Subject: Target robot with air launchers for next autumn

Hello,

We sell toys to three large retail chains, which reopen the price with us every year. They want a shooting game for two children from six up: a table-top astronaut robot as the target, two air launchers worked by hand, and 24 foam balls. We plan 100,000 sets a year.

A shot that hits the target in the robot's face must score. The robot shows the score, to 200 at least, cheers, and keeps the ball; nine of ten scoring balls should stay inside. It must hold all 24, and a child must be able to empty it without tools. Its arms stay where they are put, and it rolls on the floor.

The balls are our refill stock: 25 mm, 0.8 g. Each launcher takes at least eight, scores from 3 m and packs no longer than 320 mm. The players must be able to tell their launchers apart. Standing, the robot stays within 300 mm high, 220 wide and 180 deep in any pose, and under 650 g. It runs on 3 V for six hours of play, on cells that need a tool to reach.

Children are rough. Allow for 20 N at a hand in any direction, 12 N on the target, 9 N on whatever opens to let the balls out, and 1.2 bar in the air parts. EN 71-1 and EN 62115 apply.

We aim at 8.50 euros a set ex works, without cells and tooling, and next year's talks will push that down.

The set will be built at a toy factory with its own toolroom, moulding, blow moulding, ultrasonic welding, printing and assembly lines. Around it are suppliers of die castings, electronics, sewn goods, springs, stampings, rubber, extrusions, turned parts, motors and packaging.

Kind regards

---

## What a shot and a rough child ask for

A ball of 0.8 g leaving at about 20 m/s carries 0.16 J. Air drag leaves it about 12 m/s after 3 m, or 0.06 J. Closing a light leaf switch takes 0.06 N over 1.6 mm, or 0.1 mJ, so a weak hit still counts. A ball that stays inside pushes the robot back at 0.016 N s / 0.555 kg = 0.03 m/s.

The heavy loads come from hands: 20 N on an arm, 9 N on an open door, and 1.2 bar in a blocked launcher. In a 35 mm bore that pressure is 0.12 MPa x 962 mm² = 115 N.

## The main choices

| Question | Taken | Alternative | Why it loses |
|---|---|---|---|
| Where do the balls collect? | In the base, under a straight throat | In the head | 24 balls need about 0.4 l. On a floor of some 100 cm² that is 40 mm deep, and the face opens within 10 mm of the floor |
| What counts a hit? | A hanging flap on a leaf switch | A light beam across the throat | It needs a sender, a receiver and constant current, and it also counts balls that miss the target |
| Where is the magazine? | Inside the pump's piston tube | In line with the pump | Eight balls and a 120 mm stroke make 320 mm before any end parts |
| Which cells? | Two AA | Two AAA | At 0.25 A, about 1 Ah lasts 4 h; an AA's 2 Ah lasts 8 h |

## A straight fall from face to base

The face opening is about 115 x 90 mm. Behind it a liner forms the ball chamber and keeps balls and fingers off wires and switch. The throat is 54 x 39 mm, so two balls (50 mm) pass side by side. A separate chute carries it through the torso, and each joint widens downward, so no ledge catches a ball.

The bin holds roughly 0.45 l. Twenty-four balls are 196 cm³, or 44% of that. A clear window shows them. The bin's floor belongs to a door: with the robot lifted, it opens a trap 57 mm wide. A finger hole below the window, 20 mm wide and 11 mm high, pulls it open.

## A flap that swings both ways

The bullseye is a 42 mm disc, centred 41 mm below a 1.5 mm pin. It swings 89° back and 96.5° forward, so a hand drawn out of the face can't lever it off. On the rear stop, held at hinge and tip, 12 N gives up to 20 MPa beside the upper slot. On the front stop the brow holds it 27 mm from the hinge, and 12 N x 14 mm gives about 18 MPa there. At the disc's tip the arm is 35 mm, and the same load gives 46 MPa; PP yields at about 30 MPa.

Gravity returns it. At 18° its 2.9 g give 0.25 N mm, against about 0.21 N mm from the leaf. That is thin.

The flap can also throw a ball back. Struck at its middle, it resists like a loose piece of about 2 g. A ball of 0.8 g that would leave a wall with over 0.8 / 2 = 0.4 of its speed therefore comes out again.

Balls that pass the flap meet a loose nylon curtain in front of the dome, 60 mm wide. It hangs from the liner's roof, 1.2 mm behind the flap's sweep. Its hem is cemented on only 3 mm, so a child's pull at it is to be tested.

## The magazine is the piston

The inner tube, 31 mm outside and 28 mm inside, holds ten balls. It slides in a 38 mm outer tube with a 35 mm bore. A rubber lip of 22.5 mm holds the front ball until the air pushes it out at about 0.3 bar. That is 29 N on the piston, or about 35 N at the hand with friction. At 1.2 bar the outer tube carries 0.12 x 17.5 / 1.5 = 1.4 MPa.

Both tubes are extruded. A moulded tube 180 mm long with 0.5° of draft would change 1.6 mm in radius, while the O-ring is squeezed only 0.4 mm.

## What hands move

| Motion | Needs | Has |
|---|---|---|
| Shoulder | about 13 N mm to hold a 30 g arm | about 60 N mm from a squeezed O-ring |
| Door catches | 0.2 N for 24 balls | open at about 8 N in the finger hole |
| Pump | 35 N | the child's two hands |
| Wheels | nothing | free; their 3 mm steel stub axles turn in the base |

There are no motors, reducers or rolling bearings, which serves the price.

A sideways pull of 20 N at a hand 80 mm from the shoulder puts 1,600 N mm into the stub. Its weakest section, at the O-ring groove, sees 15 MPa. A lug between ribs stops the arm 35° down and 65° up. There 20 N along the swing puts about 1,600 / 10 = 160 N on the lug.

The open door is tighter. A 9 N pull 98 mm from the hinge bears on horns 7.8 mm from it: 113 N in all, and about 60 N on each 3 mm pin. That bends the pin's root to about 30 MPa. Over the finger hole the door's front is a strip 4.2 mm high, 2 mm thick and 20 mm long. There 9 N x 20 mm / 4 = 45 N mm gives 16 MPa.

A tail wheel 68 mm behind the main axle keeps a hit from tipping the robot.

## Materials and processes at 100,000 sets

| Pieces | Material | Process |
|---|---|---|
| Shells of base, torso, head, arms and launchers; liner, chute, door, flap bracket, wheels, hands, button, pistons, collars, caps, trim | ABS | injection moulding |
| Belly window | clear ABS | injection moulding, polished |
| Display lens | PC | injection moulding, polished |
| Flap, tail wheel | PP | injection moulding |
| Launcher tubes | PVC | extruded, sawn, ends turned or bored |
| Muzzle seal | natural rubber | pressed in a mould |
| Axles, tail pin, hinge pin | C10C steel, zinc plated | cold headed, knurled |
| Battery contacts | DC01 steel, nickel plated | stamped |
| Battery springs | spring steel, nickel plated | coiled |
| Score board | FR4 | etched, placed, soldered |

Moulding asks for two-part shells, about 0.6° of draft and rounded inside corners. Torso and base walls are 2 mm and the helmet's 1.7 mm, to keep mass and material down.

The price decides how moulds are shared. Wheels, hubs, hands, drum caps and ear discs serve both sides. Both launchers come from the same moulds, with blue or orange trim. Of 38 screws, 36 are one size, 2.6 x 8.

Bought parts are the balls, curtain, display, switches, loudspeaker, plugs and sockets, O-rings, inlet valves and screws.

## Cells, board and wires

The cells lie in the back under a lid with a captive screw. At each plus end only a cell's pip passes the 6.2 mm window, so a reversed cell makes no contact. The board sits behind the chest with a three-digit display. The 27 mm loudspeaker sits behind the perforated left ear.

Three wire pairs serve battery, loudspeaker and hit switch. Each has a plug of its own, so none can be swapped, and none crosses a moving joint.

## Building and opening it

1. Fit door, window and wheels to the base front, close the base, and add tail wheel and chute.
2. Set the chest, with its board, on the waist.
3. Build flap and switch into the helmet front, cement the curtain into the liner, slide the liner in and close the head.
4. Lay head and arms into the chest, plug in the leads with the back lying beside it, and screw the back on.
5. Build each launcher from its inner tube outward.

For service the back comes off first. The ears are cemented to the front half of the helmet only, so the head opens too.

## Verdict on each target

| Target | Verdict |
|---|---|
| 100,000 sets a year | Suited by process choice: moulded, extruded, headed and stamped pieces; cavities and cycle times are still to be worked out |
| Hold 24 balls | Met by volume: about 0.4 l needed, 0.45 l there; how the balls spread is to be tested |
| Empty without tools | To be tested; a full load may bridge and need a shake |
| Nine of ten scoring balls stay | Missed on my estimate of 80 to 90% without a curtain; some bounce back out. A loose cloth curtain hangs in front of the dome, clear of the flap's swing, to stop balls there, but I can't say yet how many it saves. Scoring shots must be counted, with those that the flap itself throws back, which no curtain reaches; if they are too many, its disc must lean to send them down the throat, and its stops be worked out again. The curtain adds a sewn piece to the price |
| Score to 200, cheer | Missed so far: three digits and a loudspeaker are there, but the controller isn't drawn and its program isn't written. Its circuit, the counting of each hit once and the cheer have to be worked out |
| Score from 3 m | To be tested; about 12 m/s left |
| Eight balls a launcher; 320 mm packed | Met: ten; 281 mm |
| Launchers told apart | Met: blue and orange |
| Robot 300 x 220 x 180 mm | Met: 260 x 186 x 157 mm with an arm at its furthest reach |
| Under 650 g | About 555 g, to be weighed |
| 3 V, six hours | 3 V met; 8 h worked out, to be tested |
| Tool to reach the cells | Met: screwed lid |
| Arms hold their pose; 20 N at a hand | Friction to be tested; 15 MPa at the stub, to be tested like stop lug, upper arm and elbow |
| Rolls on the floor | Met on a hard, flat floor: three free wheels. A finger tab under the door would clear it by only 0.7 mm and drag on carpet, so the door has a finger hole in its front, which leaves 5.3 mm under the base. Carpet is still to be tried, and so is a child's pull with balls behind the hole: the finger acts about 28 mm from the hinge, where a tab gives 46 mm, so the door takes about 8 N instead of 5 N |
| 12 N on the target | Missed at the flap's tip: 46 MPa on the front stop. The upper slot must go, which leaves about 22 MPa; the liner's roof, its rear stop, to be tested |
| 9 N on the door | To be tested: 30 MPa at the pins, whose sharp roots need a radius first, as ABS yields at about 40 MPa |
| 1.2 bar | Tube met: 0.12 x 18.2 / 0.8 = 2.7 MPa at its coned ends, where PVC stands over 40 MPa; end cap and cemented joints to be tested |
| EN 71-1, EN 62115 | To be tested |
| 8.50 euros | Not costed; pieces and assembly time must be priced before release, and savings found for next year's talks; served by shared moulds, one main screw size and no motors |

The model doesn't have a leaning disc; its flap hangs upright.

Three more weak spots stay open. A ball that misses the flap doesn't score, and one that skims round the dome can come out again; if many do, the curtain must be wider. The flap's return against its leaf has little margin, so it needs a lighter leaf or a heavier disc. The door floor's edges shut off in the mould at only 0.6°, because more lean would foul the jambs as the door swings, so the mould will wear there first and needs hardened inserts.

design.py (build123d, millimetres) builds the pieces and their assembly, and ends with product, the parts list, where each made piece names the folder of its shop programs. Its other words: bodies: what moves as one, the first standing still; joins: how the copies of a body hold; joints: a tree, each at 0 in the pose drawn; holds_by: the pair that keeps a setting, or hand, or load; lifted: off the floor for this move; stops: copies that meet at the end of a range; followers: pushed along until they touch; rolls: how it runs on the floor; springs: their two ends; cables: drawn only; order: each copy with the way it comes from, and how far; show: about six seconds of the product at work; along: threaded on before the wire is fixed; beside: lies by the product; limbs: a latch, tab or flap that bends as part of its piece; yearly: how many are made in a year; spec: the ratings, loads, sizes and flows of such a product; drives: what moves each axis. Part 1 of 3:

FILE: design.py
"""Shooting-target robot with two air launchers and 24 foam balls. The robot faces -Y; its right side is -X."""
import math
from functools import cache

from build123d import *


# ---------------------------------------------------------------- sizes
FRONT, REAR = -1, 1  # the way along Y in which a half shell lies from its split
RIGHT, LEFT = -1, 1  # the robot's own sides, along X
WALL, RIB, DRAFT, PLAY = 2, 1.6, 0.6, 0.3
LEAN = 3  # of an edge along which a mould's halves shut on each other
COVE, THIN_COVE = 1, 0.8  # the radius in an inside corner: half the wall
GATE_FLAT = 0.45  # sinks the gate's stub on a rim that lies in a seat
BALL_D = 25

# Shell screws: 2.6 x 8 thread-forming, in a boss that enters the other half's sleeve as its pilot
SCREW_D, SCREW_L, HEAD_D, HEAD_H = 2.6, 8, 4.9, 2.1
PILOT_D, CLEAR_D, BOSS_D, SLEEVE_D, COUNTERBORE_D = 2.1, 2.9, 5.2, 8.2, 5.4
SPIGOT, SEAT, PILOT_DEPTH = 1, 2.6, 10
KNURL_GRIP, FINE_KNURL_GRIP = 0.03, 0.015  # how tight the knurled steel pins sit

# Helmet: rows of (y, half width, bottom, top), from the split outward
HELMET_MID, HELMET_FULL = 197, (2.35, 2.6)
HELMET_ROWS = {FRONT: [(0, 68, 143, 259.5), (-10, 67.6, 143.4, 258.8), (-20, 67, 144, 257), (-30, 66, 145, 254.3), (-41, 64.3, 146.5, 250)],
               REAR: [(0, 68, 143, 259.5), (13, 67.6, 143.5, 259), (26, 66, 145, 257.5), (40, 61.5, 149.5, 253), (52, 53, 156.5, 244.5), (61, 41, 167, 232), (66, 27, 178, 219), (68.5, 12, 189, 206)]}
BROW_Y = HELMET_ROWS[FRONT][-1][0]
VISOR, VISOR_LIP = (57.7, 153, 243.5), 5.5  # half width, bottom, top
HELMET_WALL, WEB = 1.7, 1
HELMET_SCREWS, HELMET_POST_Y = [(side * 30, 247.3) for side in (RIGHT, LEFT)], -13  # the rear half's sleeves reach forward to short posts
CHIN_SCREWS, CHIN_POST_L = [(side * 39.3, 144.2) for side in (RIGHT, LEFT)], 8  # in lugs under the helmet, inside the torso
NECK_FLANGE, NECK_END = (44, 2.5), 134.5  # width and reach of the flanges in front and behind, and the neck's lower edge at the split
NECK_TAB = (-32, 1.8)  # reach and thickness of the tab beside the neck where each half is gated, clear of the chute
WIRE_X, WIRE_HOLE_D = 32.3, 4.6
LINER_ROWS, LINER_T = [(-42, 59.9, 150.8, 245.7), (60, 52, 154, 238)], 1.2  # the ball chamber's inside; wires, switch and posts lie behind it
LINER_FIN = (10, 241.8, 246.2)  # width, foot and top of the fin on its roof where it is gated
LINER_RIM, SKIRT_FOOT = [(41.5, 150), (47.1, 168, 60), (48.9, 214, 100), (56.2, 250)], 147.9  # y, z of the land on its rear edge, and the skirts' lowest point
CURTAIN = (30, 165, 49.2, 52.4, 0.4)  # half width, foot, front, end of its hem, thickness; it hangs 1.2 behind the flap's sweep

# Ears
EAR = (2, 198)  # y, z
EAR_OUTLINE = [(-23, 174, 3), (0, 171.5, 60), (29.5, 174, 25), (29.5, 222.5, 25), (0, 225, 60), (-20.5, 223, 17)]
EAR_BACK, EAR_FACE, EAR_TIP, EAR_DISC_R, EAR_FLOOR = 68.4, 73.7, 78.4, 20, 1.2
EAR_PEGS, EAR_PEG_D, EAR_BORE_D = [(0, EAR[1] + way * 17) for way in (-1, 1)], 3.6, 20
FIN_OUTLINE, FIN_T, FIN_KNEE, FIN_LEAN = [(4, 223), (10, 243, 1), (23, 236, 1.5), (17.5, 219)], 4.3, 226, 16
EAR_HOLE_D, EAR_HOLE_PITCH = 2.8, 7.2
EAR_COVE = 0.4  # all that the narrow groove in its back has room for
SPEAKER_D, SPEAKER_T = 27, 4

# Target flap, about its hinge: it swings free both ways, until it lies under the brow or the liner's roof
HINGE = (0, -14, 238)
FLAP_T, FLAP_DROP, FLAP_R, FLAP_NECK, FLAP_HOLE_D = 1.8, 41, 21, 12, 11
FLAP_SLOT_R, FLAP_SLOT_W, FLAP_SLOT_ARC, FLAP_SWING = 15.5, 3, 146, (-96.5, 89)
KNUCKLE_D, KNUCKLES, HINGE_PIN_D, HINGE_PIN_L, HINGE_PIN_HEAD = 4.2, [(2, 5), (12, 15)], 1.5, 30, (2.6, 0.7)  # the bracket's knuckles, from the middle outward
TRAY, TRAY_T = [(-24.5, 7.9), (-3, 2.5), (29, 2.5)], 1.4  # y, z along the bracket's underside
NOTCH_END = HINGE[1] + TRAY[-1][0] + PLAY  # of the liner's notch that the bracket lies in
BRACKET_SCREWS, BRACKET_FACE, BRACKET_T = [(-10, 13.3), (10, 13.3)], -4, 2
# The cam lifts the switch's leaf 1.6 at 18 degrees, over 2 from 26 degrees on, and 3 at most; the switch closes at 1.2 +/- 0.4 and bears 4
CAM, CAM_W = [(0, -2.6), (7, 0), (5, 4.15), (0, 4.2)], 2
SWITCH_BODY, SWITCH_Y, SWITCH_HOLE_Z, LEAF = (5, 9, 6.5), 17, 4, (23, 3, 0.15)  # leaf switch: its body, where that begins, its hole, and its leaf
SWITCH_AT = (0, SWITCH_Y, TRAY[-1][1] + TRAY_T)
SWITCH_SCREW, SWITCH_PILOT_D = (2, 10, 3.8, 1.6), 1.6  # thread, length, head and its height

# Torso: rows of (z, half width, depth in front, depth behind)
TORSO_ROWS = [(72, 52.8, 36, 35.5), (87, 55.2, 38.6, 38.5), (102, 56.2, 40, 40), (117, 54.7, 40.5, 40), (132, 52.2, 39.8, 39), (147, 50, 36.8, 37), (162, 46.5, 31, 33)]
TORSO_FULL = {FRONT: 2.08, REAR: 2.5}
WAIST_Z, HIP_Z, ARCH = 85, 77, (29, 43)
DECK_Z = 138
TORSO_SCREWS, TORSO_POST_Y = [(side * x, z) for side in (RIGHT, LEFT) for x, z in ((41, 120), (43, 92))], -13  # the rear half's sleeves reach forward to short posts
SHOULDER_Z, COLLAR_R, COLLAR_X, COLLAR_FLARE = 138, 15, 58, [(15.2, 50.5, 8), (22, 42)]
STUB_R, STUB_FLANGE_R, STUB_END, BEARING_X = 7, 9, 44.6, 46.4
BEARING_GUSSET = [(47, 148.7), (52, 152.7), (47, 156)]  # keeps a whole wall between the collar's hollow and the helmet's seat
STOP_X, STOP_R, STOP_ARC = (48.6, 53.8), 12.4, 48  # the lug on each stub, between its two bearings
ARM_DOWN, ARM_UP, LEFT_ARM_RAISED = 35, 65, 31
DISPLAY, DISPLAY_WINDOW, LENS_Y, LENS_T = (-19.5, 117), (25, 16), -30.6, 1.2
DISPLAY_BODY = (22.5, 14, 7.2)  # 0.36 inch, three digits
BUTTON, BUTTON_SIZE, BUTTON_FACE, BUTTON_FLANGE_Y = (-19.5, 99.5), (14.6, 8), -40, -32
BUTTON_DISH = 1.4  # the sunk ring round it
KEY_GAP, KEY_TRAVEL = 0.4, 0.3  # the button runs free before it meets its switch
TRIANGLE, TRIANGLE_SINK, TRIANGLE_PEG, PEG_D = [(23.5, 133.6, 0.6), (45.2, 133, 0.8), (42.2, 146, 0.8)], 0.9, (38, 136), 2.6
COLLAR_STEP = [(4.5, 131.5, 1), (9.5, 138, 1), (15, 137.2, 3), (31, 143, 20), (41, 151), (41, 165)]
NECK_STEP = [(0, 137.5, 55), (30, 149), (30, 165)]
BELT_LINE, BELT_NOTCH = [(31, 89.3), (44.5, 81.8), (51, 81.8)], (88, 4.2, 19.5)
FLANK_STEP = [(46.5, 96, 1), (44.5, 112.5, 2), (49, 119), (60, 119), (60, 92)]

# Board, behind the chest
BOARD_X, BOARD_Z, BOARD_T = (-37, 37), (92.5, 126), 1.2
BOARD_Y = LENS_Y + LENS_T + PLAY + DISPLAY_BODY[2]  # its front face
BOARD_SCREWS = [(-32.5, 97), (14, 110)]
SOCKET_X = 33  # beside the chute
SOCKETS = {"battery": (SOCKET_X, 98.5), "speaker": (SOCKET_X, 109.5), "hit": (SOCKET_X, 120.5)}
# Each lead has a plug of its own, so that none can be swapped: JST XH with two ways, JST PH with two, and JST PH with three, of which the middle one is empty
LEAD_SPAN = {"battery": 2.5, "speaker": 2, "hit": 4}  # between its two wires
SOCKET_BODY, PLUG_H = {"battery": (5.75, 7.4, 7), "speaker": (4.5, 5.9, 6), "hit": (4.5, 7.9, 6)}, {"battery": 9.8, "speaker": 8, "hit": 8}
SOCKET_WALL, SOCKET_FLOOR, KEY_BODY, KEY_H = 0.65, 1.5, (6, 3.6), 5

# Battery bay for two AA cells (IEC LR6, 14.5 x 49.5 to 50.5)
PACK, PACK_START, PACK_Y, LID_T, LID_W, LID_Z, LID_SCREW = (71, 86, 140), 20, 45, 1.6, 62, (91, 138), (0, 131.2)
LID_CUP, LID_TOWER_D = 2.2, 7.6  # the screw's head is sunk so deep in the lid's tower
LID_SCREW_L, LID_SCREW_NECK = 14, (2, 8)  # the plain neck lets the 6 mm of thread back right out of the boss, into the tower
LID_BOSS_Y = PACK_Y - LID_CUP - LID_SCREW_NECK[1]
BAY_Z, BAY_FLOOR, CELL_PITCH, CELL_Y, CELL_L = 112, 27.5, 15, 35.2, 50.3
CELLS = [(plus, BAY_Z - plus * CELL_PITCH / 2) for plus in (LEFT, RIGHT)]  # the side of its plus end, and its height
BAY_HALF, PLUS_WINDOW, MINUS_WINDOW = 27.4, 6.2, 7  # only a cell's pip (5.5 at most) passes the window at a plus end, so a reversed cell stays 0.7 off its contact
SADDLE_X, SADDLE_T, SADDLE_H, SADDLE_D = 11, 1, 4, 14.6  # the cells lie in two saddles, under two ribs of the lid
CONTACT_X, CONTACT_W, CONTACT_H, CONTACT_T, TAG = 29.5, 11, 15.7, 0.4, (2.6, 6)
STUD_D, STUD_H = 2.2, 1  # embossed: it meets the pip at a plus end, and centres the spring at a minus end
CONTACT_BARB = [(1.5, 0), (3, 0.24), (3.2, 0)]  # along a contact's edge and out of it; it bites into the slot's end
PIP_X = CONTACT_X - CONTACT_T - STUD_H
SPRING_D, SPRING_WIRE, SPRING_COILS, SPRING_FREE = 5.4, 0.5, 4.5, 10  # 3.7 N as drawn and 2.8 N on the shortest cell; pressed solid it has 850 MPa, and takes no set
SLACK = (42, 106), 7, 17, 5.5, 2.5  # the lead's coil: its centre, radius, where it begins along Y, pitch and turns
SPRING_L = CONTACT_X - CONTACT_T + PIP_X - CELL_L

# The balls' way through neck, chute and waist: straight and wider than two balls, so that a pair finds nothing to wedge in
PASSAGE, PASSAGE_R = (27, -16.5, 22.5), 4  # half width, front, rear
CHUTE_WALL, WAIST_BORE, WAIST_TOP = 1.3, 2.15, 89.6  # the waist's bore lies so far outside the way

# Arms, about the shoulder axis, drawn as the left one with the forearm level
DRUM_R, DRUM_X, CAP_R, CAP_TIP = 17, (58.8, 83), 14.6, 85
RING_X, RING_BORE, RING_CORD, RING_GROOVE_R = 56.3, 11, 2, 5.55  # a greased O-ring, squeezed 17%, holds the arm with about 0.06 N m
FOREARM, WRIST_R, WRIST_Y, FOREARM_WALL = (75, -36), 18, -52, 1.8  # x, z of its axis
FOREARM_PROFILE = [(0, WRIST_Y - 0.4), (WRIST_R, WRIST_Y, 3), (WRIST_R, -36, 60), (13.2, 14), (0, 14)]
ELBOW = [(-60, -58), (-32, -55.5, 8), (-1, -38.5, 3), (11.5, -23, 2), (11.5, -10), (-60, -10)]
FOREARM_RINGS, FOREARM_PANEL = (-43, -36.5), [(-36.5, -21), (-27, -26), (-12, -44)]
FOREARM_SCREW = (-27, FOREARM[1])  # y, z
LINK_W, LINK_D, LINK_FLUTE = 10.4, 9, (-22, -17.2)
# The upper arm's foot hangs on a pin and bears in a rib 19 further on: 20 N at the hand are 75 N there and 55 N on the pin, under 15 MPa
LINK_END, LINK_EYE_W, LINK_PIN, LINK_PIN_D, LINK_BOSS_D = -24.6, 5.4, (0, -28.4), 3.8, 6.6
LINK_FOOT, LINK_RIB_Y = [(4.4, -24.2), (4.4, -28.1), (0, -33.6), (-2, -33.6), (-21, -31.6, 1), (-21, -25.4, 1), (0, -24)], -18.8
HAND_R, HAND_TIP_R, HAND_Y = 14.5, 11.3, -60.5
HAND_FLANGE, HAND_FLAT = (16, -49.3, -47.8), 14.7  # radius, front, back; two flats keep it from turning
FINGER_PCD, FINGER_D, FINGER_BORE, FINGER_Y = 12.4, 7, 3.4, -68

# Base
AXLE_Y, WHEEL_R, FLOOR_Z = -10, 31, 5.3
KEEL = [(25.5, FLOOR_Z), (42.5, HIP_Z - 0.7), (ARCH[0] - 0.2, WAIST_Z - 0.3)]  # the bin, seen from the front
NOSE_ROWS = [(0, -52.5, -52), (17, -54, -53), (34, -54.3, -53), (51, -51.6, -49.9), (69, -44.7, -41.3), (88, -33, -26.5)]  # z, y in the middle, y at the chamfer
CHIN = [(10, -5), (-41, -5), (-60, 28), (-60, 100), (10, 100)]
TAIL = [(-30, 0.7), (80, 26.1, 7), (68, 55, 30), (35, 86, 8), (-30, 86)]
TRACK_X = 57
TRACK_PROFILE = {FRONT: [(10, 0), (-36, 0), (-48, 16), (-48.5, 46, 32), (-26, 70.5, 34), (10, 71.3)], REAR: [(-30, 4.3), (48.4, 8.22), (58, 42, 25), (38, 70.2, 28), (-30, 71.3)]}  # behind the split the underside rises 1 in 20 to the trap's sill
FENDER_R, FENDER_T, FENDER_EDGE, WELL_X = 36, 3, [(56, 18), (62, 30, 20), (64.7, 46, 30), (64.7, 75)], 56
FENDER_REAR = [(-30, 67.3), (19, 66.5, 30), (42, 43), (42, -5), (-30, -5)]
WELL_REAR = [(-29, 65), (18.7, 62.5, 27), (39, 41.8), (39, -2), (-29, -2)]  # its roof falls 3 degrees from the split
BASE_SCREWS = [(side * 45, z) for side in (RIGHT, LEFT) for z in (22, 50)]
REBATE, FLOOR_REBATES = 1, [(17.5, -47, 1), (28.3, -37.5, 1), (56.1, -30.5, -1)]  # depth; x and y where each runs out, and the side of its opening
BACK_SLOT = (27, 70, 81.5)  # half width, bottom, top
PAD, PAD_T = [(31, 17), (43, 17), (53.5, 24), (53.5, 51), (49.2, 61), (41.2, 61)], 1.9
PAD_PEG_Y = -41
PAD_PANEL, PAD_BARS, PAD_MARK = [(31, 24), (50.5, 24, 1.5), (50.5, 49.5, 1.5), (37, 49.5)], (31.5, 42), [(44, 53), (48.4, 53), (46.2, 57.5)]
WINDOW = [(0, 25, 60), (18.2, 29.3, 6), (27.2, 81.3, 1.5)]
WINDOW_FACET = (32, 0.5)  # the raised middle of the pane: width and height
ROOF_T = 2.8  # the bin's roof over the window carries the torso
WINDOW_T, WINDOW_SCREW, WINDOW_LUG_Y, WINDOW_LUG_T = 1.6, (29.5, 60.5), -35, 2.4  # screw and lug
DOOR, DOOR_HINGE, DOOR_GAP, DOOR_BACK, DOOR_SWING = [(16.5, 4), (25, 49)], (-46.2, 49), 0.6, -32.5, 80
TRAP_HALF, TRAP_END, SILL_TOP = 28.5, 42, 22  # the opening in the bin's floor, with upright sides and no jambs
TRAP_PLATE, TRAP_PLATE_Z = (-27, TRAP_END + 1.4), (6.6, 7.9)  # the door's floor that shuts it: where its wide part begins and ends, and its underside and top at that end
DOOR_RIB_X, DOOR_RIB = 13, [(-55, 25), (-50.4, 25), (-46.5, 16.5), (-35, 8), (-55, 8)]  # the ribs that tie the door to its floor
LUG_D, LUG_X, DOOR_PIN_D, DOOR_PIN_X, DOOR_HOLE = 6, (22.2, 30.3), 3, 32.5, (0, 15.5, 20, 11, 5)  # finger hole: x, z, width, height, corner radius
CATCH_Z, CATCH_T, CATCH_Y, BUMP_Z = (10.5, 18), 1.5, (-47, -32.6), (13.2, 15.2)
JAMB, CATCH_LAP, CATCH_RAMP = (19.3, -36.2), 0.75, 35  # x, y of the edge that each catch grips, and how far; about 8 N in the finger hole opens the door
HORN_X, HORN_REACH, LEDGE_T, LEDGE_END = (25.4, 30), 7.8, 3, -36.2  # the open door's horns lie on two ledges
WHEEL_X, TREAD_GROOVES, GROOVE_ENDS, HUB_R, HUB_SEAT_R, HUB_RIBS = (59.5, 82), 22, (66, 72), 23.5, 21.75, 36
AXLE_D, AXLE_X, AXLE_HEAD = 3, (43.7, 69.7), (5.5, 1.3)
ROLLER, ROLLER_R, ROLLER_W, ROLLER_PIN_L = (58, 10), 10, 8, 13.2  # y, z of the tail wheel

# Launcher, shut: the barrel runs along X with the muzzle toward -X, and the shells split at y = 0.
# A stroke presses 115 cm3 into 165 at most; at about 0.3 bar (35 N at the hand) the front ball passes the seal and leaves at 20 m/s.
STROKE, INNER_D, OUTER_D, TUBE_WALL, GUN_WALL = 120, 31, 38, 1.5, 1.8
INNER_X, OUTER_X, MUZZLE_X, CAP_X = (-85, 175), (7, 187), (-91, -78), (175, 190)
PISTON_X, PISTON_GROOVE, PISTON_GROOVE_D = (163, 184), (177.5, 180.9), 30.8  # for O-ring 30 x 2.5
MUZZLE_R, MUZZLE_SEAT, MUZZLE_STEP = 22.4, -88.4, (20.5, 1)  # the ring seats on the shells' front; radius and depth of the step in its face
CEMENT = 0.1  # room on each side of a cemented tube, which is sized to +/- 0.1 as it is extruded
RING_LEAD, SEAL_LEAD, TUBE_GROOVE = (1.9, 20), 0.5, (-78.5, 2, 0.5)  # lead-ins for piston ring (length, angle) and seal; the groove that stops the muzzle (place, width, depth)
# The seal's lip lies free; only the bead on its skirt is squeezed, 22%, between the tube and the ring's sleeve
SEAL_BORE, SEAL_T, SEAL_R, SEAL_SKIRT, SEAL_BEAD, SEAL_ROOM = 22.5, 4, 17.15, 4.4, 0.75, (0.15, 0.3)  # room: round it and in front of it
VALVE_D, VALVE_HOLES, CAP_FLOOR = 14, 4, 1.4
CAP_NOTCHES, CAP_NOTCH = 6, [(180.5, -2.5), (191, -5.5), (191, 5.5), (180.5, 2.5)]
BARREL_Z, BARREL = 2.5, [(0, -1.2), (23.5, 0.2, 2), (25, 10, 40), (26.5, 55, 200), (24.5, 95, 60), (22.5, 115.6), (0, 116.9)]
BARREL_SIDE = [(-5, -40), (90, -40), (97, -18), (108, 8), (117, 19), (117, 40), (-5, 40)]
HANDLE = [(57, -12), (59, -46, 12), (67, -57, 6), (62, -66, 7), (69.5, -79, 18), (66.5, -106, 7), (108, -99, 7), (112, -81, 25), (104, -63, 40), (90, -44, 22), (87, -29, 10), (92, -12)]
HANDLE_HALF, HANDLE_EDGE, POD_HALF, GUARD_HALF = 13, 5, 7.6, 4.4
GUARD, GUARD_HOLE = [(24, -20), (26, -47.5, 14), (64, -47.5), (64, -20)], (45, -31.5, 31, 23, 9)
PODS = [[(4, 20), (6.5, 37, 3), (19, 36, 4), (33, 24), (33, 20)], [(78, 20), (92, 35, 4), (100, 31, 4), (109, 20)], [(3, -18), (3, -31, 4), (10, -35.5, 3), (30, -35.5, 3), (30, -18)]]
GRIP_SCREWS = [(13, 30.5), (93, 27.5), (14, -28.5), (78, -32), (75, -66), (75.5, -95)]
DIAL, DIAL_R, DIAL_Y = (90, -2), 18, 29
COVER, COVER_T = [(8, 40), (70, 40), (93, 22, 1), (76, 14.5, 2), (62, 12, 1), (61, 4, 1), (68, -1, 1), (63, -9, 1), (33.5, -15.5, 1), (39, -20.5, 0.5), (15.5, -20.5, 1), (17, -1, 10), (8, 20)], 1.4
COVER_HOLE, FLANK_RIBS = [(15.5, 17, 0.5), (33.5, 17, 0.5), (21, 6, 0.5)], range(42, 72, 6)
INSERT, INSERT_T = [(90, -57, 2), (104, -79, 8), (102, -93, 2), (82, -96, 2)], 1.3
MUZZLE_BODY = [(0, MUZZLE_SEAT - 0.9), (MUZZLE_R - 0.1, MUZZLE_SEAT + 0.17), (MUZZLE_R - 0.1, -72, 20), (19.8, -20), (0, -20)]
MUZZLE_SIDE = [(-95, -45), (-33, -45), (-33.5, -16), (-43, -7, 1), (-29, 15), (-28, 45), (-95, 45)]
MUZZLE_FINS = [[(-76, 15), (-63, 36, 4), (-56, 32, 4), (-47, 15)], [(-66, -15), (-40, -35, 5), (-34, -27, 4), (-35, -15)]]
MUZZLE_SCREWS, MUZZLE_FACET, MUZZLE_RIBS = [(-61.5, 24.5), (-41.5, -24.5)], [(-73, 12), (-59, 0), (-73, -12)], range(-56, -42, 3)
MUZZLE_LOWER_RIBS, FIN_LINES = range(-57, -45, 3), [[(-66.5, 24), (-60.5, 37)], [(-52, -21), (-47.5, -30)]]
LINE_W, LINE_DEEP = 0.9, 0.45  # grooves that only show
POD_LINES = [*([(x, -24), (x, -37)] for x in (20, 23, 26)), [(18.5, 38), (23.5, 28.5)], [(97, 35), (100, 27)]]
POD_NOSE, DIAL_NOTCHES = [(0.4, -25, 1), (0.4, -29, 1), (4, -29.5), (4, -24.5)], 8
STRAP_LINES = [(87.5, -32), (89, -39), (92.5, -46), (97, -53), (102, -60), (106, -67), (109, -74), (110, -81), (109.5, -88)]  # across the handle's back
HANDLE_PANEL = [(82, -49, 1), (87.5, -55, 1), (83, -77, 1), (79.5, -72, 1)]
COVER_LINES = [[(60, 27), (53, 20.5), (36, 20.5)], [(20, 3), (27, -4), (22, -13)], [(60, 3), (50, -3), (42, -11)]]

LYING = {0: (27.11, 0.45, 1.47), 37: (27.48, 0.4, 1.19)}

# ---------------------------------------------------------------- drawing aids
def tan(degrees):
    return math.tan(math.radians(degrees))


def polar(radius, degrees, centre=(0, 0)):
    return (centre[0] + radius * math.cos(math.radians(degrees)), centre[1] + radius * math.sin(math.radians(degrees)))


def paired(half):
    """A symmetric outline from the corners of its +X half."""
    return [*half, *((-c[0], *c[1:]) for c in reversed(half) if c[0])]


def flipped(corners, side):
    return [(side * c[0], *c[1:]) for c in corners]


def oblong(u, v, wide, high, radius=0):
    return [(u + i * wide / 2, v + j * high / 2, radius) for i, j in ((-1, -1), (1, -1), (1, 1), (-1, 1))]


def stroke(line, wide):
    """The outline of a narrow band along a line of corners."""
    spots = [Vector(*corner) for corner in line]
    ways = [(b - a).normalized() for a, b in zip(spots, spots[1:])]
    sides = [(a + b).normalized().rotate(Axis.Z, 90) * (wide / 2) for a, b in zip([ways[0], *ways], [*ways, ways[-1]])]
    return [tuple(spot + side * way)[:2] for way in (1, -1) for spot, side in list(zip(spots, sides))[::way]]


def corners_of(corners):
    """For each corner (u, v, radius): its place, the directions to both neighbours and its radius."""
    spots = [Vector(c[0], c[1]) for c in corners]
    for k, c in enumerate(corners):
        yield spots[k], (spots[k - 1] - spots[k]).normalized(), (spots[(k + 1) % len(spots)] - spots[k]).normalized(), c[2] if len(c) > 2 else 0


def inset(corners, by):
    """The same outline, moved inward."""
    turn = math.copysign(1, sum(a[0] * b[1] - b[0] * a[1] for a, b in zip(corners, [*corners[1:], corners[0]])))
    moved = []
    for spot, back, on, radius in corners_of(corners):
        sine = on.cross(back).Z * turn
        to = spot + (back + on) * (by / sine)
        moved.append((to.X, to.Y, radius and max(radius - math.copysign(1, sine) * by, 0.2)))
    return moved


def outline(corners):
    """A face from corners (u, v) or (u, v, radius)."""
    runs = []
    for spot, back, on, radius in corners_of(corners):
        half = math.radians(back.get_angle(on)) / 2
        leg = radius / math.tan(half)
        runs.append((spot + back * leg, radius and spot + (back + on).normalized() * (radius / math.sin(half) - radius), spot + on * leg))
    edges = []
    for (start, middle, end), following in zip(runs, [*runs[1:], runs[0]]):
        if middle:
            edges.append(Edge.make_three_point_arc(start, middle, end))
        if (following[0] - end).length > 1e-6:
            edges.append(Edge.make_line(end, following[0]))
    return Face(Wire(edges))


def across(axis, at):
    """The sketch plane across an axis: (y, z) for X, (x, z) for Y, (x, y) for Z."""
    return {"X": Plane.YZ.offset(at), "Y": Plane.XZ.offset(-at), "Z": Plane.XY.offset(at)}[axis]


def prism(axis, corners, start, end, draft=0.0):
    """An outline extruded along an axis; with draft it narrows toward the end."""
    with BuildPart() as solid:
        first = across(axis, start) * outline(corners)
        if draft:
            loft([first, across(axis, end) * outline(inset(corners, abs(end - start) * tan(draft)))], ruled=True)
        else:
            extrude(first, abs(end - start), dir=across(axis, end).origin - across(axis, start).origin)
    return solid.part


def turned(axis, profile, centre=(0, 0), seam=45):
    """A profile (radius, place along the axis, corner radius) revolved about a line through centre."""
    origin = across(axis, 0).from_local_coords(centre)
    way = {"X": Vector(1, 0, 0), "Y": Vector(0, 1, 0), "Z": Vector(0, 0, 1)}[axis]
    out = across(axis, 0).from_local_coords(polar(1, seam))
    with BuildPart() as solid:
        revolve(Plane(origin, x_dir=out, z_dir=out.cross(way)) * outline(profile), Axis(origin, way))
    return solid.part


def peg(axis, centre, d, start, end, draft=0.0, lead=0.0):
    """A round peg or hole, d across at its start; it narrows by draft and ends in a lead-in chamfer."""
    tip = d / 2 - abs(end - start) * tan(draft)
    nose = [(tip, end - math.copysign(lead, end - start)), (tip - lead, end)] if lead else [(tip, end)]
    return turned(axis, [(0, start), (d / 2, start), *nose, (0, end)], centre)


def block(x0, x1, y0, y1, z0, z1):
    return Solid.make_box(abs(x1 - x0), abs(y1 - y0), abs(z1 - z0), Plane((min(x0, x1), min(y0, y1), min(z0, z1))))


def joined(*solids, less=(), within=None):
    """Several features as one solid."""
    with BuildPart() as body:
        add(solids[0])
        if solids[1:]:
            add(solids[1:])
        if within is not None:
            add(within, mode=Mode.INTERSECT)
        if less:
            add(less, mode=Mode.SUBTRACT)
    return body.part


def coved(room, axis, *open_at, radius=COVE):
    """A shell's room with its edges rounded, but for those in the planes across that axis where it lies open."""
    with BuildPart() as hollow:
        add(room)
        fillet([edge for edge in hollow.edges() if all(abs(getattr(edge.center(), axis) - at) > 0.01 for at in open_at)], radius)
    return hollow.part


def quarter(centre, u, v, power, lean=0.0):
    """A quarter of a superellipse from centre + u to centre + v; it leaves u leaning inward by lean degrees."""
    centre, u, v, handle = Vector(centre), Vector(u), Vector(v), (2 ** (-1 / power) - 0.5) / 0.375
    return Edge.make_bezier(centre + u, centre + u + (v - u.normalized() * v.length * tan(lean)) * handle, centre + v + u * handle, centre + v)


def boss(axis, at, split, way, length=80):
    return peg(axis, at, BOSS_D, split, split + way * length, -0.5)


def spigot(axis, at, split, way):
    return peg(axis, at, BOSS_D, split, split - way * SPIGOT, lead=0.3)


def pilot(axis, at, face, way, depth=PILOT_DEPTH):
    mouth = PILOT_D / 2 + 0.3
    return turned(axis, [(r, face + way * along) for r, along in ((0, -0.5), (mouth, -0.5), (mouth, 0), (PILOT_D / 2 + 0.04, 0.4), (PILOT_D / 2 + 0.04 - depth * tan(DRAFT), depth), (0, depth))], at)


def cored_pilot(at, face, room):
    """A pilot that runs forward to the wall of a shell's room, so that its post leaves no sink mark."""
    return joined(pilot("Y", at, face, FRONT, 24), within=room)


def sleeve(axis, at, split, way, length=80):
    return peg(axis, at, SLEEVE_D, split, split + way * length, -0.5)


def counterbore(axis, at, split, way, length=80):
    steps = [(0, -1), (BOSS_D / 2 + 0.1, -1), (BOSS_D / 2 + 0.1, SPIGOT), (CLEAR_D / 2, SPIGOT), (CLEAR_D / 2, SEAT), (COUNTERBORE_D / 2, SEAT), (COUNTERBORE_D / 2 + length * tan(0.6), length), (0, length)]
    return turned(axis, [(r, split + way * along) for r, along in steps], at)


def dome(radius, edge, tip):
    """The corners of an arc from the axis at tip to radius at edge."""
    square = radius ** 2 + (tip - edge) ** 2
    return [(0, tip), (square / (2 * radius), tip, square / (2 * abs(tip - edge))), (radius, edge)]


def mirrored(solid, plane=Plane.YZ):
    with BuildPart() as twin:
        add(solid)
        mirror(about=plane, mode=Mode.REPLACE)
    return twin.part


# ---------------------------------------------------------------- head
def helmet_section(y, half, low, high):
    return Wire([quarter((0, y, HELMET_MID), (side * half, 0, 0), (0, 0, z - HELMET_MID), power) for side, z, power in ((1, high, HELMET_FULL[0]), (-1, high, HELMET_FULL[0]), (-1, low, HELMET_FULL[1]), (1, low, HELMET_FULL[1]))])


@cache
def helmet(side, wall=0):
    """One half of the helmet as a solid, or what lies a wall inside it."""
    rows, sections = HELMET_ROWS[side], []
    for k, (y, half, low, high) in enumerate(rows):
        before, after = rows[max(k - 1, 0)], rows[min(k + 1, len(rows) - 1)]
        lean = math.atan2(before[1] - after[1], abs(after[0] - before[0])) if k else 0
        back = 1 if k == len(rows) - 1 else math.sin(lean)
        sections.append(helmet_section(y - side * wall * back, half - wall * math.cos(lean), low + wall * math.cos(lean), high - wall * math.cos(lean)))
    return Solid.make_loft(sections)


def visor(grow, end, draft):
    half, low, high = VISOR
    return Solid.make_loft([helmet_section(y, half + out, low - out, high + out) for y, out in ((BROW_Y - 1, grow), (end, grow - (end - BROW_Y + 1) * tan(draft)))])


def ear_pads(wall):
    """The flat seats for the ears, both sides in one."""
    plan = [(side * (EAR_BACK - wall - abs(y) * tan(DRAFT)), y) for side, y in ((1, -40), (1, 0), (1, 40), (-1, 40), (-1, 0), (-1, -40))]
    return joined(prism("X", inset(EAR_OUTLINE, wall - 0.8), -80, 80), within=prism("Z", plan, 160, 240))


def half_space(side, split=0):
    return block(-200, 200, split, split + side * 200, -50, 300)


def helmet_notches():
    """The holes that lie on the helmet's split: throat, wire way, and the ears' bore and peg holes."""
    return [prism("Z", passage(0, 0), NECK_END - 1, 156), peg("Z", (WIRE_X, 0), WIRE_HOLE_D, 140, 156), peg("X", (0, EAR[1]), EAR_BORE_D, -80, 80), *(peg("X", at, EAR_PEG_D + 0.1, -80, 80) for at in EAR_PEGS)]


def over_neck_end(side):
    """What lies above the neck's lower edge, which rises from the split."""
    return prism("Y", oblong(0, NECK_END + 15, 80, 30), 0, side * 40, LEAN)


def helmet_half(side, outside, ribs):
    """What both halves of the helmet share: shell, ear seats, and the neck with the flange that lies under the torso's deck."""
    wide, reach = NECK_FLANGE
    flange = block(-wide / 2, wide / 2, 0, PASSAGE[1 if side == FRONT else 2] + side * (HELMET_WALL + reach), NECK_END, DECK_Z - PLAY)
    tab = block(NECK_TAB[0], -PASSAGE[0], 0, side * NECK_TAB[1], NECK_END, DECK_Z - PLAY)
    neck = joined(prism("Z", passage(HELMET_WALL, 0), NECK_END, 152), flange, tab, within=over_neck_end(side))
    with BuildPart() as shell:
        add(helmet(side))
        add(neck)
        fillet([edge for edge in shell.edges(Select.NEW) if side * edge.center().Y > 0.1], THIN_COVE)
        add([ear_pads(0) & half_space(side), *outside])
        add(joined(helmet(side, HELMET_WALL), ear_pads(HELMET_WALL) & half_space(side), less=ribs), mode=Mode.SUBTRACT)
        add(helmet_notches(), mode=Mode.SUBTRACT)
    return shell.part


def toward_wall(at, side, start):
    """A web that ties a post to the helmet's wall."""
    out = Vector(at[0], 1.3 * (at[1] - HELMET_MID)).normalized()
    corners = [tuple(Vector(at) + out * a + Vector(-out.Y, out.X) * (b * WEB / 2))[:2] for a, b in ((0, -1), (16, -1), (16, 1), (0, 1))]
    return prism("Y", corners, start, start + side * 70, -0.52)


def chin_lug(at, side, d, length, neck):
    """A boss under the helmet's floor, on a neck that wide."""
    return joined(peg("Y", at, d, 0, side * length, DRAFT), prism("Y", oblong(at[0], at[1] + 4, neck, 8), 0, side * length, DRAFT))


def make_helmet_front():
    posts = [*((at, HELMET_POST_Y) for at in HELMET_SCREWS), *(((x, HINGE[2] + z), HINGE[1] + BRACKET_FACE) for x, z in BRACKET_SCREWS)]
    ribs = [visor(RIB + 0.3, BROW_Y + VISOR_LIP, 4), *(boss("Y", at, face, FRONT) for at, face in posts), *(toward_wall(at, FRONT, face) for at, face in posts)]
    with BuildPart() as shell:
        add(helmet_half(FRONT, [chin_lug(at, FRONT, BOSS_D, CHIN_POST_L, 2) for at in CHIN_SCREWS], ribs))
        add(visor(0, BROW_Y + VISOR_LIP + 1, 1), mode=Mode.SUBTRACT)
        add([*(spigot("Y", at, HELMET_POST_Y, FRONT) for at in HELMET_SCREWS), *(spigot("Y", at, 0, FRONT) for at in CHIN_SCREWS)])
        add([cored_pilot(at, face + SPIGOT * (at in HELMET_SCREWS), helmet(FRONT, HELMET_WALL - 0.2)) for at, face in posts], mode=Mode.SUBTRACT)
        add([pilot("Y", at, SPIGOT, FRONT, CHIN_POST_L - 0.2) for at in CHIN_SCREWS], mode=Mode.SUBTRACT)
    return shell.part


def make_helmet_rear():
    ribs = [*(sleeve("Y", at, HELMET_POST_Y, REAR) for at in HELMET_SCREWS), *(toward_wall(at, REAR, 0) for at in HELMET_SCREWS)]
    with BuildPart() as shell:
        add(helmet_half(REAR, [chin_lug(at, REAR, SLEEVE_D - 0.6, SEAT, 6.5) for at in CHIN_SCREWS], ribs))
        add([sleeve("Y", at, HELMET_POST_Y, REAR, -HELMET_POST_Y) for at in HELMET_SCREWS])
        add([*(counterbore("Y", at, HELMET_POST_Y, REAR) for at in HELMET_SCREWS), *(counterbore("Y", at, 0, REAR, SEAT + 0.1) for at in CHIN_SCREWS)], mode=Mode.SUBTRACT)
    return shell.part


def chamber(grow=0):
    """The room inside the liner, or what lies round it."""
    return Solid.make_loft([helmet_section(y, half + grow, low - grow, high + grow) for y, half, low, high in LINER_ROWS])


def trough(grow=0):
    """The gap in the liner's floor, over the throat."""
    (front, *_), (back, *_) = LINER_ROWS
    return prism("Y", oblong(0, 152, 2 * (PASSAGE[0] + 0.6 + grow), 24), front, back, 0.52)


def bracket_notch():
    return prism("Y", oblong(0, 260, HINGE_PIN_L + 1.4, 50), LINER_ROWS[0][0], NOTCH_END, 0.52)


def liner_room():
    """What the helmet leaves for the liner, less the feather edge behind; the skirts' lower edges rise from the split."""
    rise, (rim_y, _), (end, top) = 45 * tan(LEAN), LINER_RIM[0], LINER_RIM[-1]
    side_view = [(-45, SKIRT_FOOT + rise), (0, SKIRT_FOOT), (rim_y, SKIRT_FOOT + rim_y * tan(LEAN)), *LINER_RIM[1:], (-45, top)]
    return joined(*(helmet(side, HELMET_WALL + 0.2) for side in (FRONT, REAR)), within=prism("X", side_view, -70, 70))


def make_liner():
    """A hood from the visor's lip to the dome, with skirts that stand beside the throat"""
    wide, foot, top = LINER_FIN
    with BuildPart() as liner:
        add(chamber(LINER_T))
        add(trough(LINER_T))
        fillet(liner.edges(Select.NEW).sort_by(SortBy.LENGTH)[-2:], LINER_T / 2)
        add([chamber(), trough(), bracket_notch()], mode=Mode.SUBTRACT)
        add(liner_room(), mode=Mode.INTERSECT)
        add(prism("Y", oblong(0, (foot + top) / 2, wide, top - foot), NOTCH_END, NOTCH_END + LINER_T, 1))
    return liner.part


def make_curtain():
    """A loose cloth in front of the dome; its hem is cemented under the liner's roof"""
    half, foot, front, end, thick = CURTAIN
    behind = joined(block(-half - 1, half + 1, front + thick, end + 1, foot - 1, 250), within=chamber(-0.04 - thick))
    with BuildPart() as curtain:
        add(joined(block(-half, half, front, end, foot, 250), within=chamber(-0.04), less=[behind]))
    return curtain.part


def fin_back(z):
    """The fin leans in toward the helmet."""
    return EAR_BACK - max(z - FIN_KNEE, 0) * tan(FIN_LEAN)


def make_left_ear():
    foot, top = FIN_OUTLINE[0][1], FIN_OUTLINE[1][1] + 2
    blade = [(EAR_BACK, foot - 3), (EAR_BACK, FIN_KNEE), (fin_back(top), top), (fin_back(top) + FIN_T, top), (EAR_BACK + FIN_T, FIN_KNEE), (EAR_BACK + FIN_T, foot - 3)]
    dimple = joined(prism("X", [(10, foot + 3), (13, foot + 14, 1), (19.5, foot + 10.5, 1), (16.5, foot + 2)], 60, 80), less=[prism("Y", [(x - 0.7, z) for x, z in blade], 0, 30), block(55, EAR_BACK, 0, 30, 200, 250)])
    with BuildPart() as ear:
        add(prism("X", EAR_OUTLINE, EAR_BACK, EAR_FACE, 2))
        fillet(ear.faces().sort_by(Axis.X)[-1].edges(), 1.2)
        add(joined(prism("X", FIN_OUTLINE, 62, 75, 1), within=prism("Y", blade, 0, 30), less=[dimple]))
        groove = joined(prism("X", inset(EAR_OUTLINE, 1.3), EAR_BACK - 0.1, EAR_FACE - RIB, 2), less=[peg("X", EAR, 2 * EAR_DISC_R + 2.6, EAR_BACK - 0.2, EAR_FACE, -1)])
        add(coved(groove, "X", EAR_BACK - 0.1, radius=EAR_COVE), mode=Mode.SUBTRACT)
        add(prism("X", oblong(EAR[0] + EAR_DISC_R - 1, EAR[1], 2, 3.4, 0.5), EAR_BACK - 1, EAR_FACE), mode=Mode.SUBTRACT)  # room for the disc's gate
        add(peg("X", EAR, 2 * EAR_DISC_R + 0.1, EAR_BACK + EAR_FLOOR, EAR_FACE + 1, -1), mode=Mode.SUBTRACT)
        seat = SPEAKER_D / 2 + 0.15
        add(turned("X", [(seat, EAR_BACK + 0.5), (seat + 1.2, EAR_BACK + 0.5), (seat + 1.2, EAR_BACK + 3), (seat, EAR_BACK + 3)], EAR))  # loudspeaker's seat
        add(peg("X", EAR, EAR_BORE_D, EAR_BACK - 1, EAR_FACE), mode=Mode.SUBTRACT)
        add([peg("X", at, EAR_PEG_D, EAR_BACK + 0.5, EAR_BACK - 2.5, lead=0.4) for at in EAR_PEGS])
    return ear.part


def make_right_ear():
    return mirrored(make_left_ear())


def make_ear_disc():
    """About its own axis X, standing on the ear's floor."""
    edge, tip = EAR_FACE - EAR_BACK - EAR_FLOOR, EAR_TIP - EAR_BACK - EAR_FLOOR
    holes = [((column - 1) * EAR_HOLE_PITCH * math.sin(math.radians(60)), (row - (3 - column) / 2) * EAR_HOLE_PITCH) for column in range(4) for row in range(4 - column)]
    with BuildPart() as disc:
        add(turned("X", [*dome(EAR_DISC_R - 0.1, edge, tip), (EAR_DISC_R, 0), (EAR_DISC_R - 1.4, 0), *dome(EAR_DISC_R - 1.5, edge - 1, tip - 1.5)[::-1]]))
        add([peg("X", at, EAR_HOLE_D, 1, tip + 1) for at in holes], mode=Mode.SUBTRACT)
    return disc.part


def make_loudspeaker():
    with BuildPart() as speaker:
        add(turned("X", [(0, -SPEAKER_T / 2), (6, -SPEAKER_T / 2), (6, 0), (SPEAKER_D / 2, 0), (SPEAKER_D / 2, SPEAKER_T / 2), (12, SPEAKER_T / 2), (5, 1), (0, 1.5)]))
        add(block(-0.5, 0.1, -3.5, 3.5, -8.5, -6.3))  # solder tags
    return speaker.part


# ---------------------------------------------------------------- target flap, about its hinge
def swung(y, z, degrees):
    """Where a place comes to when it turns about X."""
    return tuple(Vector(y, z).rotate(Axis.Z, degrees))[:2]


def hinge_bore():
    return turned("X", [(0, -FLAP_NECK), (HINGE_PIN_D / 2 + 0.22, -FLAP_NECK), (HINGE_PIN_D / 2 + 0.1, 0), (HINGE_PIN_D / 2 + 0.22, FLAP_NECK), (0, FLAP_NECK)])


def make_flap():
    slope = math.degrees(math.asin((FLAP_R - FLAP_NECK) / FLAP_DROP))
    gaps = [prism("Y", oblong(side * (a + b) / 2, 0, b - a + 2 * PLAY, KNUCKLE_D + 0.8), -5, 5) for a, b in KNUCKLES for side in (RIGHT, LEFT)]
    with BuildPart() as flap:
        with BuildSketch(Plane.XZ):
            with Locations((0, -FLAP_DROP)):
                Circle(FLAP_R)
            add(outline(paired([polar(FLAP_R, slope, (0, -FLAP_DROP)), (FLAP_NECK - 0.8, 0)])))
            with Locations((0, -FLAP_DROP)):
                Circle(FLAP_HOLE_D / 2, mode=Mode.SUBTRACT)
            for middle in (90, 270):
                with BuildLine(mode=Mode.PRIVATE) as arc:
                    CenterArc((0, -FLAP_DROP), FLAP_SLOT_R, middle - FLAP_SLOT_ARC / 2 + 4, FLAP_SLOT_ARC - 8)
                SlotArc(arc.edge(), FLAP_SLOT_W, mode=Mode.SUBTRACT)
        extrude(amount=FLAP_T / 2, both=True)
        add(peg("X", (0, 0), KNUCKLE_D, PLAY - FLAP_NECK, FLAP_NECK - PLAY))
        add([joined(prism("X", paired(CAM), -2, 2), within=half) for half in both_ways(oblong(0, 0, CAM_W, 12), 8)])
        add([*gaps, hinge_bore()], mode=Mode.SUBTRACT)
    return flap.part


def switch_hole():
    """y, z of the screw that holds the switch."""
    return SWITCH_Y + SWITCH_BODY[1] / 2, SWITCH_AT[2] + SWITCH_HOLE_Z


def over_tray(by):
    """What lies above the bracket's underside, by so much."""
    return prism("X", [*((y, z + by) for y, z in TRAY), (TRAY[-1][0], 30), (TRAY[0][0], 30)], -20, 20)

def make_flap_bracket():
    """A tray that shuts the liner's notch under the switch; its nose lies on the visor's lip."""
    half, knuckle, (nose_y, nose_z), (end, floor) = HINGE_PIN_L / 2, KNUCKLE_D / 2, TRAY[0], TRAY[-1]
    lug_x, lug_z = BRACKET_SCREWS[1]
    rim = [(nose_y, 0), (end, 0), (end, 5.2), (14, 5.2), (BRACKET_FACE + BRACKET_T, lug_z), (BRACKET_FACE, lug_z), (-14, nose_z + TRAY_T), (nose_y, nose_z + TRAY_T)]
    body = prism("Z", oblong(0, (nose_y + end) / 2, 2 * half, end - nose_y), floor, lug_z + 4, DRAFT)
    room = prism("Z", oblong(0, nose_y, 2 * (half - TRAY_T), 2 * (end - TRAY_T - nose_y)), floor, lug_z, -DRAFT) & over_tray(TRAY_T)
    lug = [(lug_x - 3.5, 0), (half, 0), (half, lug_z), (lug_x + 2, lug_z + 3.1, 2), (lug_x - 3.5, lug_z + 3.1, 3)]
    blade = prism("Z", oblong(0, BRACKET_FACE + BRACKET_T / 2, 2 * half - 1, BRACKET_T + 2 * (lug_z - floor) * tan(0.52)), floor, lug_z + 4, 0.52)
    lugs = [joined(prism("Y", flipped(lug, side), -10, 10), within=blade & over_tray(1)) for side in (RIGHT, LEFT)]
    post = prism("X", oblong(switch_hole()[0], switch_hole()[1] - 3, 4.2, 10.4, 2), -10, 0) & prism("Z", oblong(-SWITCH_BODY[0] / 2 - 3, switch_hole()[0], 6, 4.2), floor + 1, 12, DRAFT)
    with BuildPart() as bracket:
        add(joined(body, within=over_tray(0) & prism("X", rim, -20, 20), less=[coved(joined(room, less=lugs), "Z", lug_z, radius=TRAY_T / 2)]))
        add([post, *lugs])
        add([joined(prism("X", [(-knuckle, -knuckle, 2), (knuckle, -knuckle, 2), (knuckle + 0.1, floor + 0.5), (-knuckle - 0.1, floor + 0.5)], side * a, side * b), within=prism("Z", oblong(side * (a + b) / 2, 0, b - a, 8), floor, -3, DRAFT))
             for a, b in KNUCKLES for side in (RIGHT, LEFT)])
        add([cam_slot(), *bracket_holes()], mode=Mode.SUBTRACT)
    return bracket.part


def cam_slot():
    return prism("Z", oblong(0, 0, CAM_W + 1.2, 2 * CAM[1][0] + 0.8), 0, 8)


def bracket_holes():
    """The pin's bore, the switch screw's pilot and the holes in both lugs."""
    return [peg("X", (0, 0), HINGE_PIN_D - FINE_KNURL_GRIP, -HINGE_PIN_L, HINGE_PIN_L), peg("X", switch_hole(), SWITCH_PILOT_D, 0, -10), *(peg("Y", at, CLEAR_D, BRACKET_FACE - 1, BRACKET_FACE + BRACKET_T + 1) for at in BRACKET_SCREWS)]


def make_hit_switch():
    """About the foot of its front face; its contacts lie inside."""
    wide, long, high = SWITCH_BODY
    with BuildPart() as switch:
        Box(wide, long, high, align=(Align.CENTER, Align.MIN, Align.MIN))
        add([block(-0.8, 0.8, long / 2 + way * 2 - 0.15, long / 2 + way * 2 + 0.15, high, high + 2.5) for way in (-1, 1)])  # solder tags
        add(peg("X", (long / 2, SWITCH_HOLE_Z), SWITCH_SCREW[0] + 0.1, -wide, wide), mode=Mode.SUBTRACT)
    return switch.part


def make_switch_lever():
    """The leaf, which lies on the flap's cam."""
    (long, wide, thick), low = LEAF, CAM[-1][1] - SWITCH_AT[2]
    with BuildPart() as lever:
        add(block(-wide / 2, wide / 2, -long, -0.02, low, low + thick))
    return lever.part


# ---------------------------------------------------------------- torso
@cache
def torso(side, wall=0):
    """One half of the torso as a solid that runs a little past the split, or what lies a wall inside it."""
    sections = []
    for z, half, *depths in TORSO_ROWS:
        centre = Vector(0, -side * 0.5, z)
        arcs = [quarter(centre, (way * (half - wall), 0, 0), (0, side * (depths[side == REAR] + 0.5 - wall), 0), TORSO_FULL[side], 1) for way in (LEFT, RIGHT)]
        sections.append(Wire([*arcs, Edge.make_line(arcs[1] @ 0, arcs[0] @ 0)]))
    return Solid.make_loft(sections)


def hips(side, wall=0):
    """What lies above the torso's arched floor."""
    return prism("Y", inset(paired([(ARCH[0], WAIST_Z), (ARCH[1], HIP_Z), (70, HIP_Z), (70, 175)]), wall), 0, side * 60, DRAFT)


def collars(side, wall=0):
    """The shoulders' collars, which flare into the chest, or what lies a wall inside them."""
    end = COLLAR_X - 1.7 * wall
    half = [(0, end), (STUB_R, end), (COLLAR_R - wall, end - 0.3, 0.6), *((r - wall, x - wall / 2, *rest) for r, x, *rest in COLLAR_FLARE)]
    return turned("X", [*((r, -x, *rest) for r, x, *rest in half), *half[::-1]], (0, SHOULDER_Z), 90) & half_space(side)


def passage(grow, split=None, draft=DRAFT):
    """The plan of the balls' way, or of what lies round it; its sides are drafted away from the split of a shell."""
    half, front, rear = PASSAGE
    crest = [] if split is None else [(half + grow + (rear + grow - split) * tan(draft), split)]
    return paired([(half + grow, front - grow, PASSAGE_R + grow), *crest, (half + grow, rear + grow, PASSAGE_R + grow)])


def arm_stop(side):
    """y, z of the rib between a shoulder's two bearings that its lug meets in this half of the torso."""
    lean = -90 + side * ((ARM_UP if side == FRONT else ARM_DOWN) + STOP_ARC / 2)
    near, far = (polar(radius, lean, (0, SHOULDER_Z)) for radius in (STUB_R - 1, STOP_R + 1))
    top = (near[1] + far[1]) / 2 + 2.8
    return [near, far, (side * 45, far[1] - 0.5), (side * 45, top + 0.6), (side * (STUB_R - 2), top)]


def torso_notches():
    """The holes that lie on the torso's split: the seats of waist and shoulders."""
    seat = ((0, 43.5), (STUB_FLANGE_R + PLAY, 43.7), (STUB_FLANGE_R + PLAY, BEARING_X), (STUB_R + 0.2, BEARING_X + 0.05), (STUB_R + 0.2, 60), (0, 60))
    return [prism("Z", passage(WAIST_BORE + WALL + PLAY, 0, LEAN), WAIST_Z - 5, WAIST_Z + 4), *(turned("X", [(r, way * x) for r, x in seat], (0, SHOULDER_Z), 90) for way in (RIGHT, LEFT))]


def deck(side):
    return prism("Y", oblong(0, DECK_Z + RIB / 2, 2 * BEARING_X, RIB), 0, side * 45, -DRAFT)


def torso_half(side, outside, inside, ribs, sleeves=()):
    """What both halves of the torso share: shell, floor, deck, shoulder bearings and the seats for neck and waist."""
    bearings = [prism("Y", oblong(way * BEARING_X, SHOULDER_Z + 1, 2 * RIB, 28), 0, side * 45, -DRAFT) for way in (RIGHT, LEFT)]
    stops = [prism("X", arm_stop(side), way * (BEARING_X + 1), way * (COLLAR_X - 2)) for way in (RIGHT, LEFT)]
    gussets = [prism("Y", flipped(BEARING_GUSSET, way), 0, side * 45, -DRAFT) for way in (RIGHT, LEFT)]
    room = coved(joined(torso(side, WALL), within=hips(side, WALL), less=[deck(side), *bearings, *sleeves]), "Y", 0, radius=THIN_COVE)
    with BuildPart() as shell:
        add(joined(joined(torso(side), within=hips(side)), collars(side), *outside))
        add(joined(room, joined(collars(side, WALL), less=[deck(side), *bearings, *gussets, *sleeves]), *inside, less=[*stops, *ribs]), mode=Mode.SUBTRACT)
        add(helmet(side, -PLAY), mode=Mode.SUBTRACT)
        add([*torso_notches(), prism("Z", passage(HELMET_WALL + 0.15, 0), DECK_Z - 2, 150), peg("Z", (WIRE_X, 0), WIRE_HOLE_D, DECK_Z - 2, DECK_Z + 4)], mode=Mode.SUBTRACT)
    return shell.part


def chest_relief(outlines, depth):
    """Steps and grooves that follow the chest."""
    return joined(*(prism("Y", corners, -50, -5) for corners in outlines), less=[torso(FRONT, depth)])


def display_opening(grow=0):
    return prism("Y", oblong(*DISPLAY, DISPLAY_WINDOW[0] + 2 * grow, DISPLAY_WINDOW[1] + 2 * grow, 0.5 + grow), LENS_Y + 0.5, LENS_Y - 14, -13)


def lens_outline(grow=0):
    return oblong(*DISPLAY, DISPLAY_WINDOW[0] + 2.4 + 2 * grow, DISPLAY_WINDOW[1] + 2.4 + 2 * grow, 1 + grow)


def button_outline(grow=0):
    wide, high = (size + 2 * grow for size in BUTTON_SIZE)
    return oblong(*BUTTON, wide, high, high / 2 - 0.1)


def chest_openings():
    return [display_opening(), prism("Y", button_outline(PLAY), BUTTON_FLANGE_Y + 0.5, -45, -DRAFT)]


def make_torso_front():
    frame = prism("Y", lens_outline(RIB), LENS_Y + LENS_T, -45, -4)
    guide = prism("Y", button_outline(PLAY + 1.4), BUTTON_FLANGE_Y, -45, -1)
    ribs = [frame, guide, *(boss("Y", at, TORSO_POST_Y, FRONT) for at in TORSO_SCREWS), *(boss("Y", at, BOARD_Y, FRONT) for at in BOARD_SCREWS)]
    belt = [*flipped(BELT_LINE, RIGHT)[::-1], *BELT_LINE]
    with BuildPart() as shell:
        add(torso_half(FRONT, [], [], ribs))
        add(chest_relief([paired(COLLAR_STEP), [*belt, *((x, z - 1.1) for x, z in reversed(belt))], *(flipped(FLANK_STEP, side) for side in (RIGHT, LEFT))], 0.6), mode=Mode.SUBTRACT)
        add(chest_relief([paired(NECK_STEP), oblong(0, *BELT_NOTCH, 2), button_outline(BUTTON_DISH), *(flipped(inset(TRIANGLE, -0.15), side) for side in (RIGHT, LEFT))], TRIANGLE_SINK), mode=Mode.SUBTRACT)
        add([*chest_openings(), *(peg("Y", (side * TRIANGLE_PEG[0], TRIANGLE_PEG[1]), PEG_D + 0.1, -35, -21) for side in (RIGHT, LEFT))], mode=Mode.SUBTRACT)
        add(prism("Y", lens_outline(0.15), LENS_Y, LENS_Y + 4), mode=Mode.SUBTRACT)
        add(prism("Y", oblong(*DISPLAY, 4, DISPLAY_WINDOW[1] + 7), LENS_Y, LENS_Y + 4), mode=Mode.SUBTRACT)  # room for the lens's gate, either way up
        add([spigot("Y", at, TORSO_POST_Y, FRONT) for at in TORSO_SCREWS])
        add([cored_pilot(at, face, torso(FRONT, WALL - 0.3)) for places, face in ((TORSO_SCREWS, TORSO_POST_Y + SPIGOT), (BOARD_SCREWS, BOARD_Y)) for at in places], mode=Mode.SUBTRACT)
    return shell.part


def pack(wall=0):
    """The pack on the back that holds the cells"""
    wide, low, high = PACK
    return prism("Y", inset(oblong(0, (low + high) / 2, wide, high - low, 7), wall), PACK_Y - (wall and wall + LID_T * wall / WALL), PACK_START, -1)


def bay(grow=0):
    return prism("Y", oblong(0, BAY_Z, 2 * (CONTACT_X + grow) if grow else 2 * BAY_HALF, 2 * (CELL_PITCH + grow), 1 + grow), BAY_FLOOR - grow, PACK_Y + 1, -DRAFT)


def lid_outline(grow=0, top=0):
    low, high = LID_Z[0] - grow, LID_Z[1] + top
    return oblong(0, (low + high) / 2, LID_W + 2 * grow, high - low, 4 + grow)


def contact_slots():
    """The slots at the bay's ends that the contacts slide into, and their windows to the cells."""
    slots = [(side * (CONTACT_X - 0.5), z, 1, wide + 0.2) for side, z, wide in [(RIGHT, BAY_Z, CELL_PITCH + CONTACT_W), *((LEFT, z, CONTACT_W) for _, z in CELLS)]]
    windows = [(side * (BAY_HALF + 0.5), z, 2.6, PLUS_WINDOW if side == plus else MINUS_WINDOW) for plus, z in CELLS for side in (RIGHT, LEFT)]
    return [prism("Y", oblong(*size), BAY_FLOOR, PACK_Y, -DRAFT) for size in (*slots, *windows)]


def saddles():
    ribs = [prism("Y", oblong(side * SADDLE_X, BAY_Z, SADDLE_T, 2 * CELL_PITCH + RIB), BAY_FLOOR - 0.1, BAY_FLOOR + SADDLE_H, DRAFT) for side in (RIGHT, LEFT)]
    return joined(*ribs, less=[peg("X", (CELL_Y, z), SADDLE_D, -BAY_HALF, BAY_HALF) for _, z in CELLS])


def polarity_marks():
    """A plus and a minus sunk in the bay's floor under each cell."""
    return [prism("Y", oblong(side * (BAY_HALF - 9), z, *size), BAY_FLOOR - 0.3, BAY_FLOOR + 1) for plus, z in CELLS for side, size in ((plus, (7, 1.4)), (plus, (1.4, 7)), (-plus, (7, 1.4)))]


def lid_pocket(grow=0):
    """The room for the lid's tower, long enough for the lid to slide."""
    return prism("Y", oblong(*LID_SCREW, LID_TOWER_D + 0.4 + 2 * grow, LID_TOWER_D + 4.8 + 2 * grow, 2 + grow), LID_BOSS_Y - grow, PACK_Y + 1, -DRAFT)
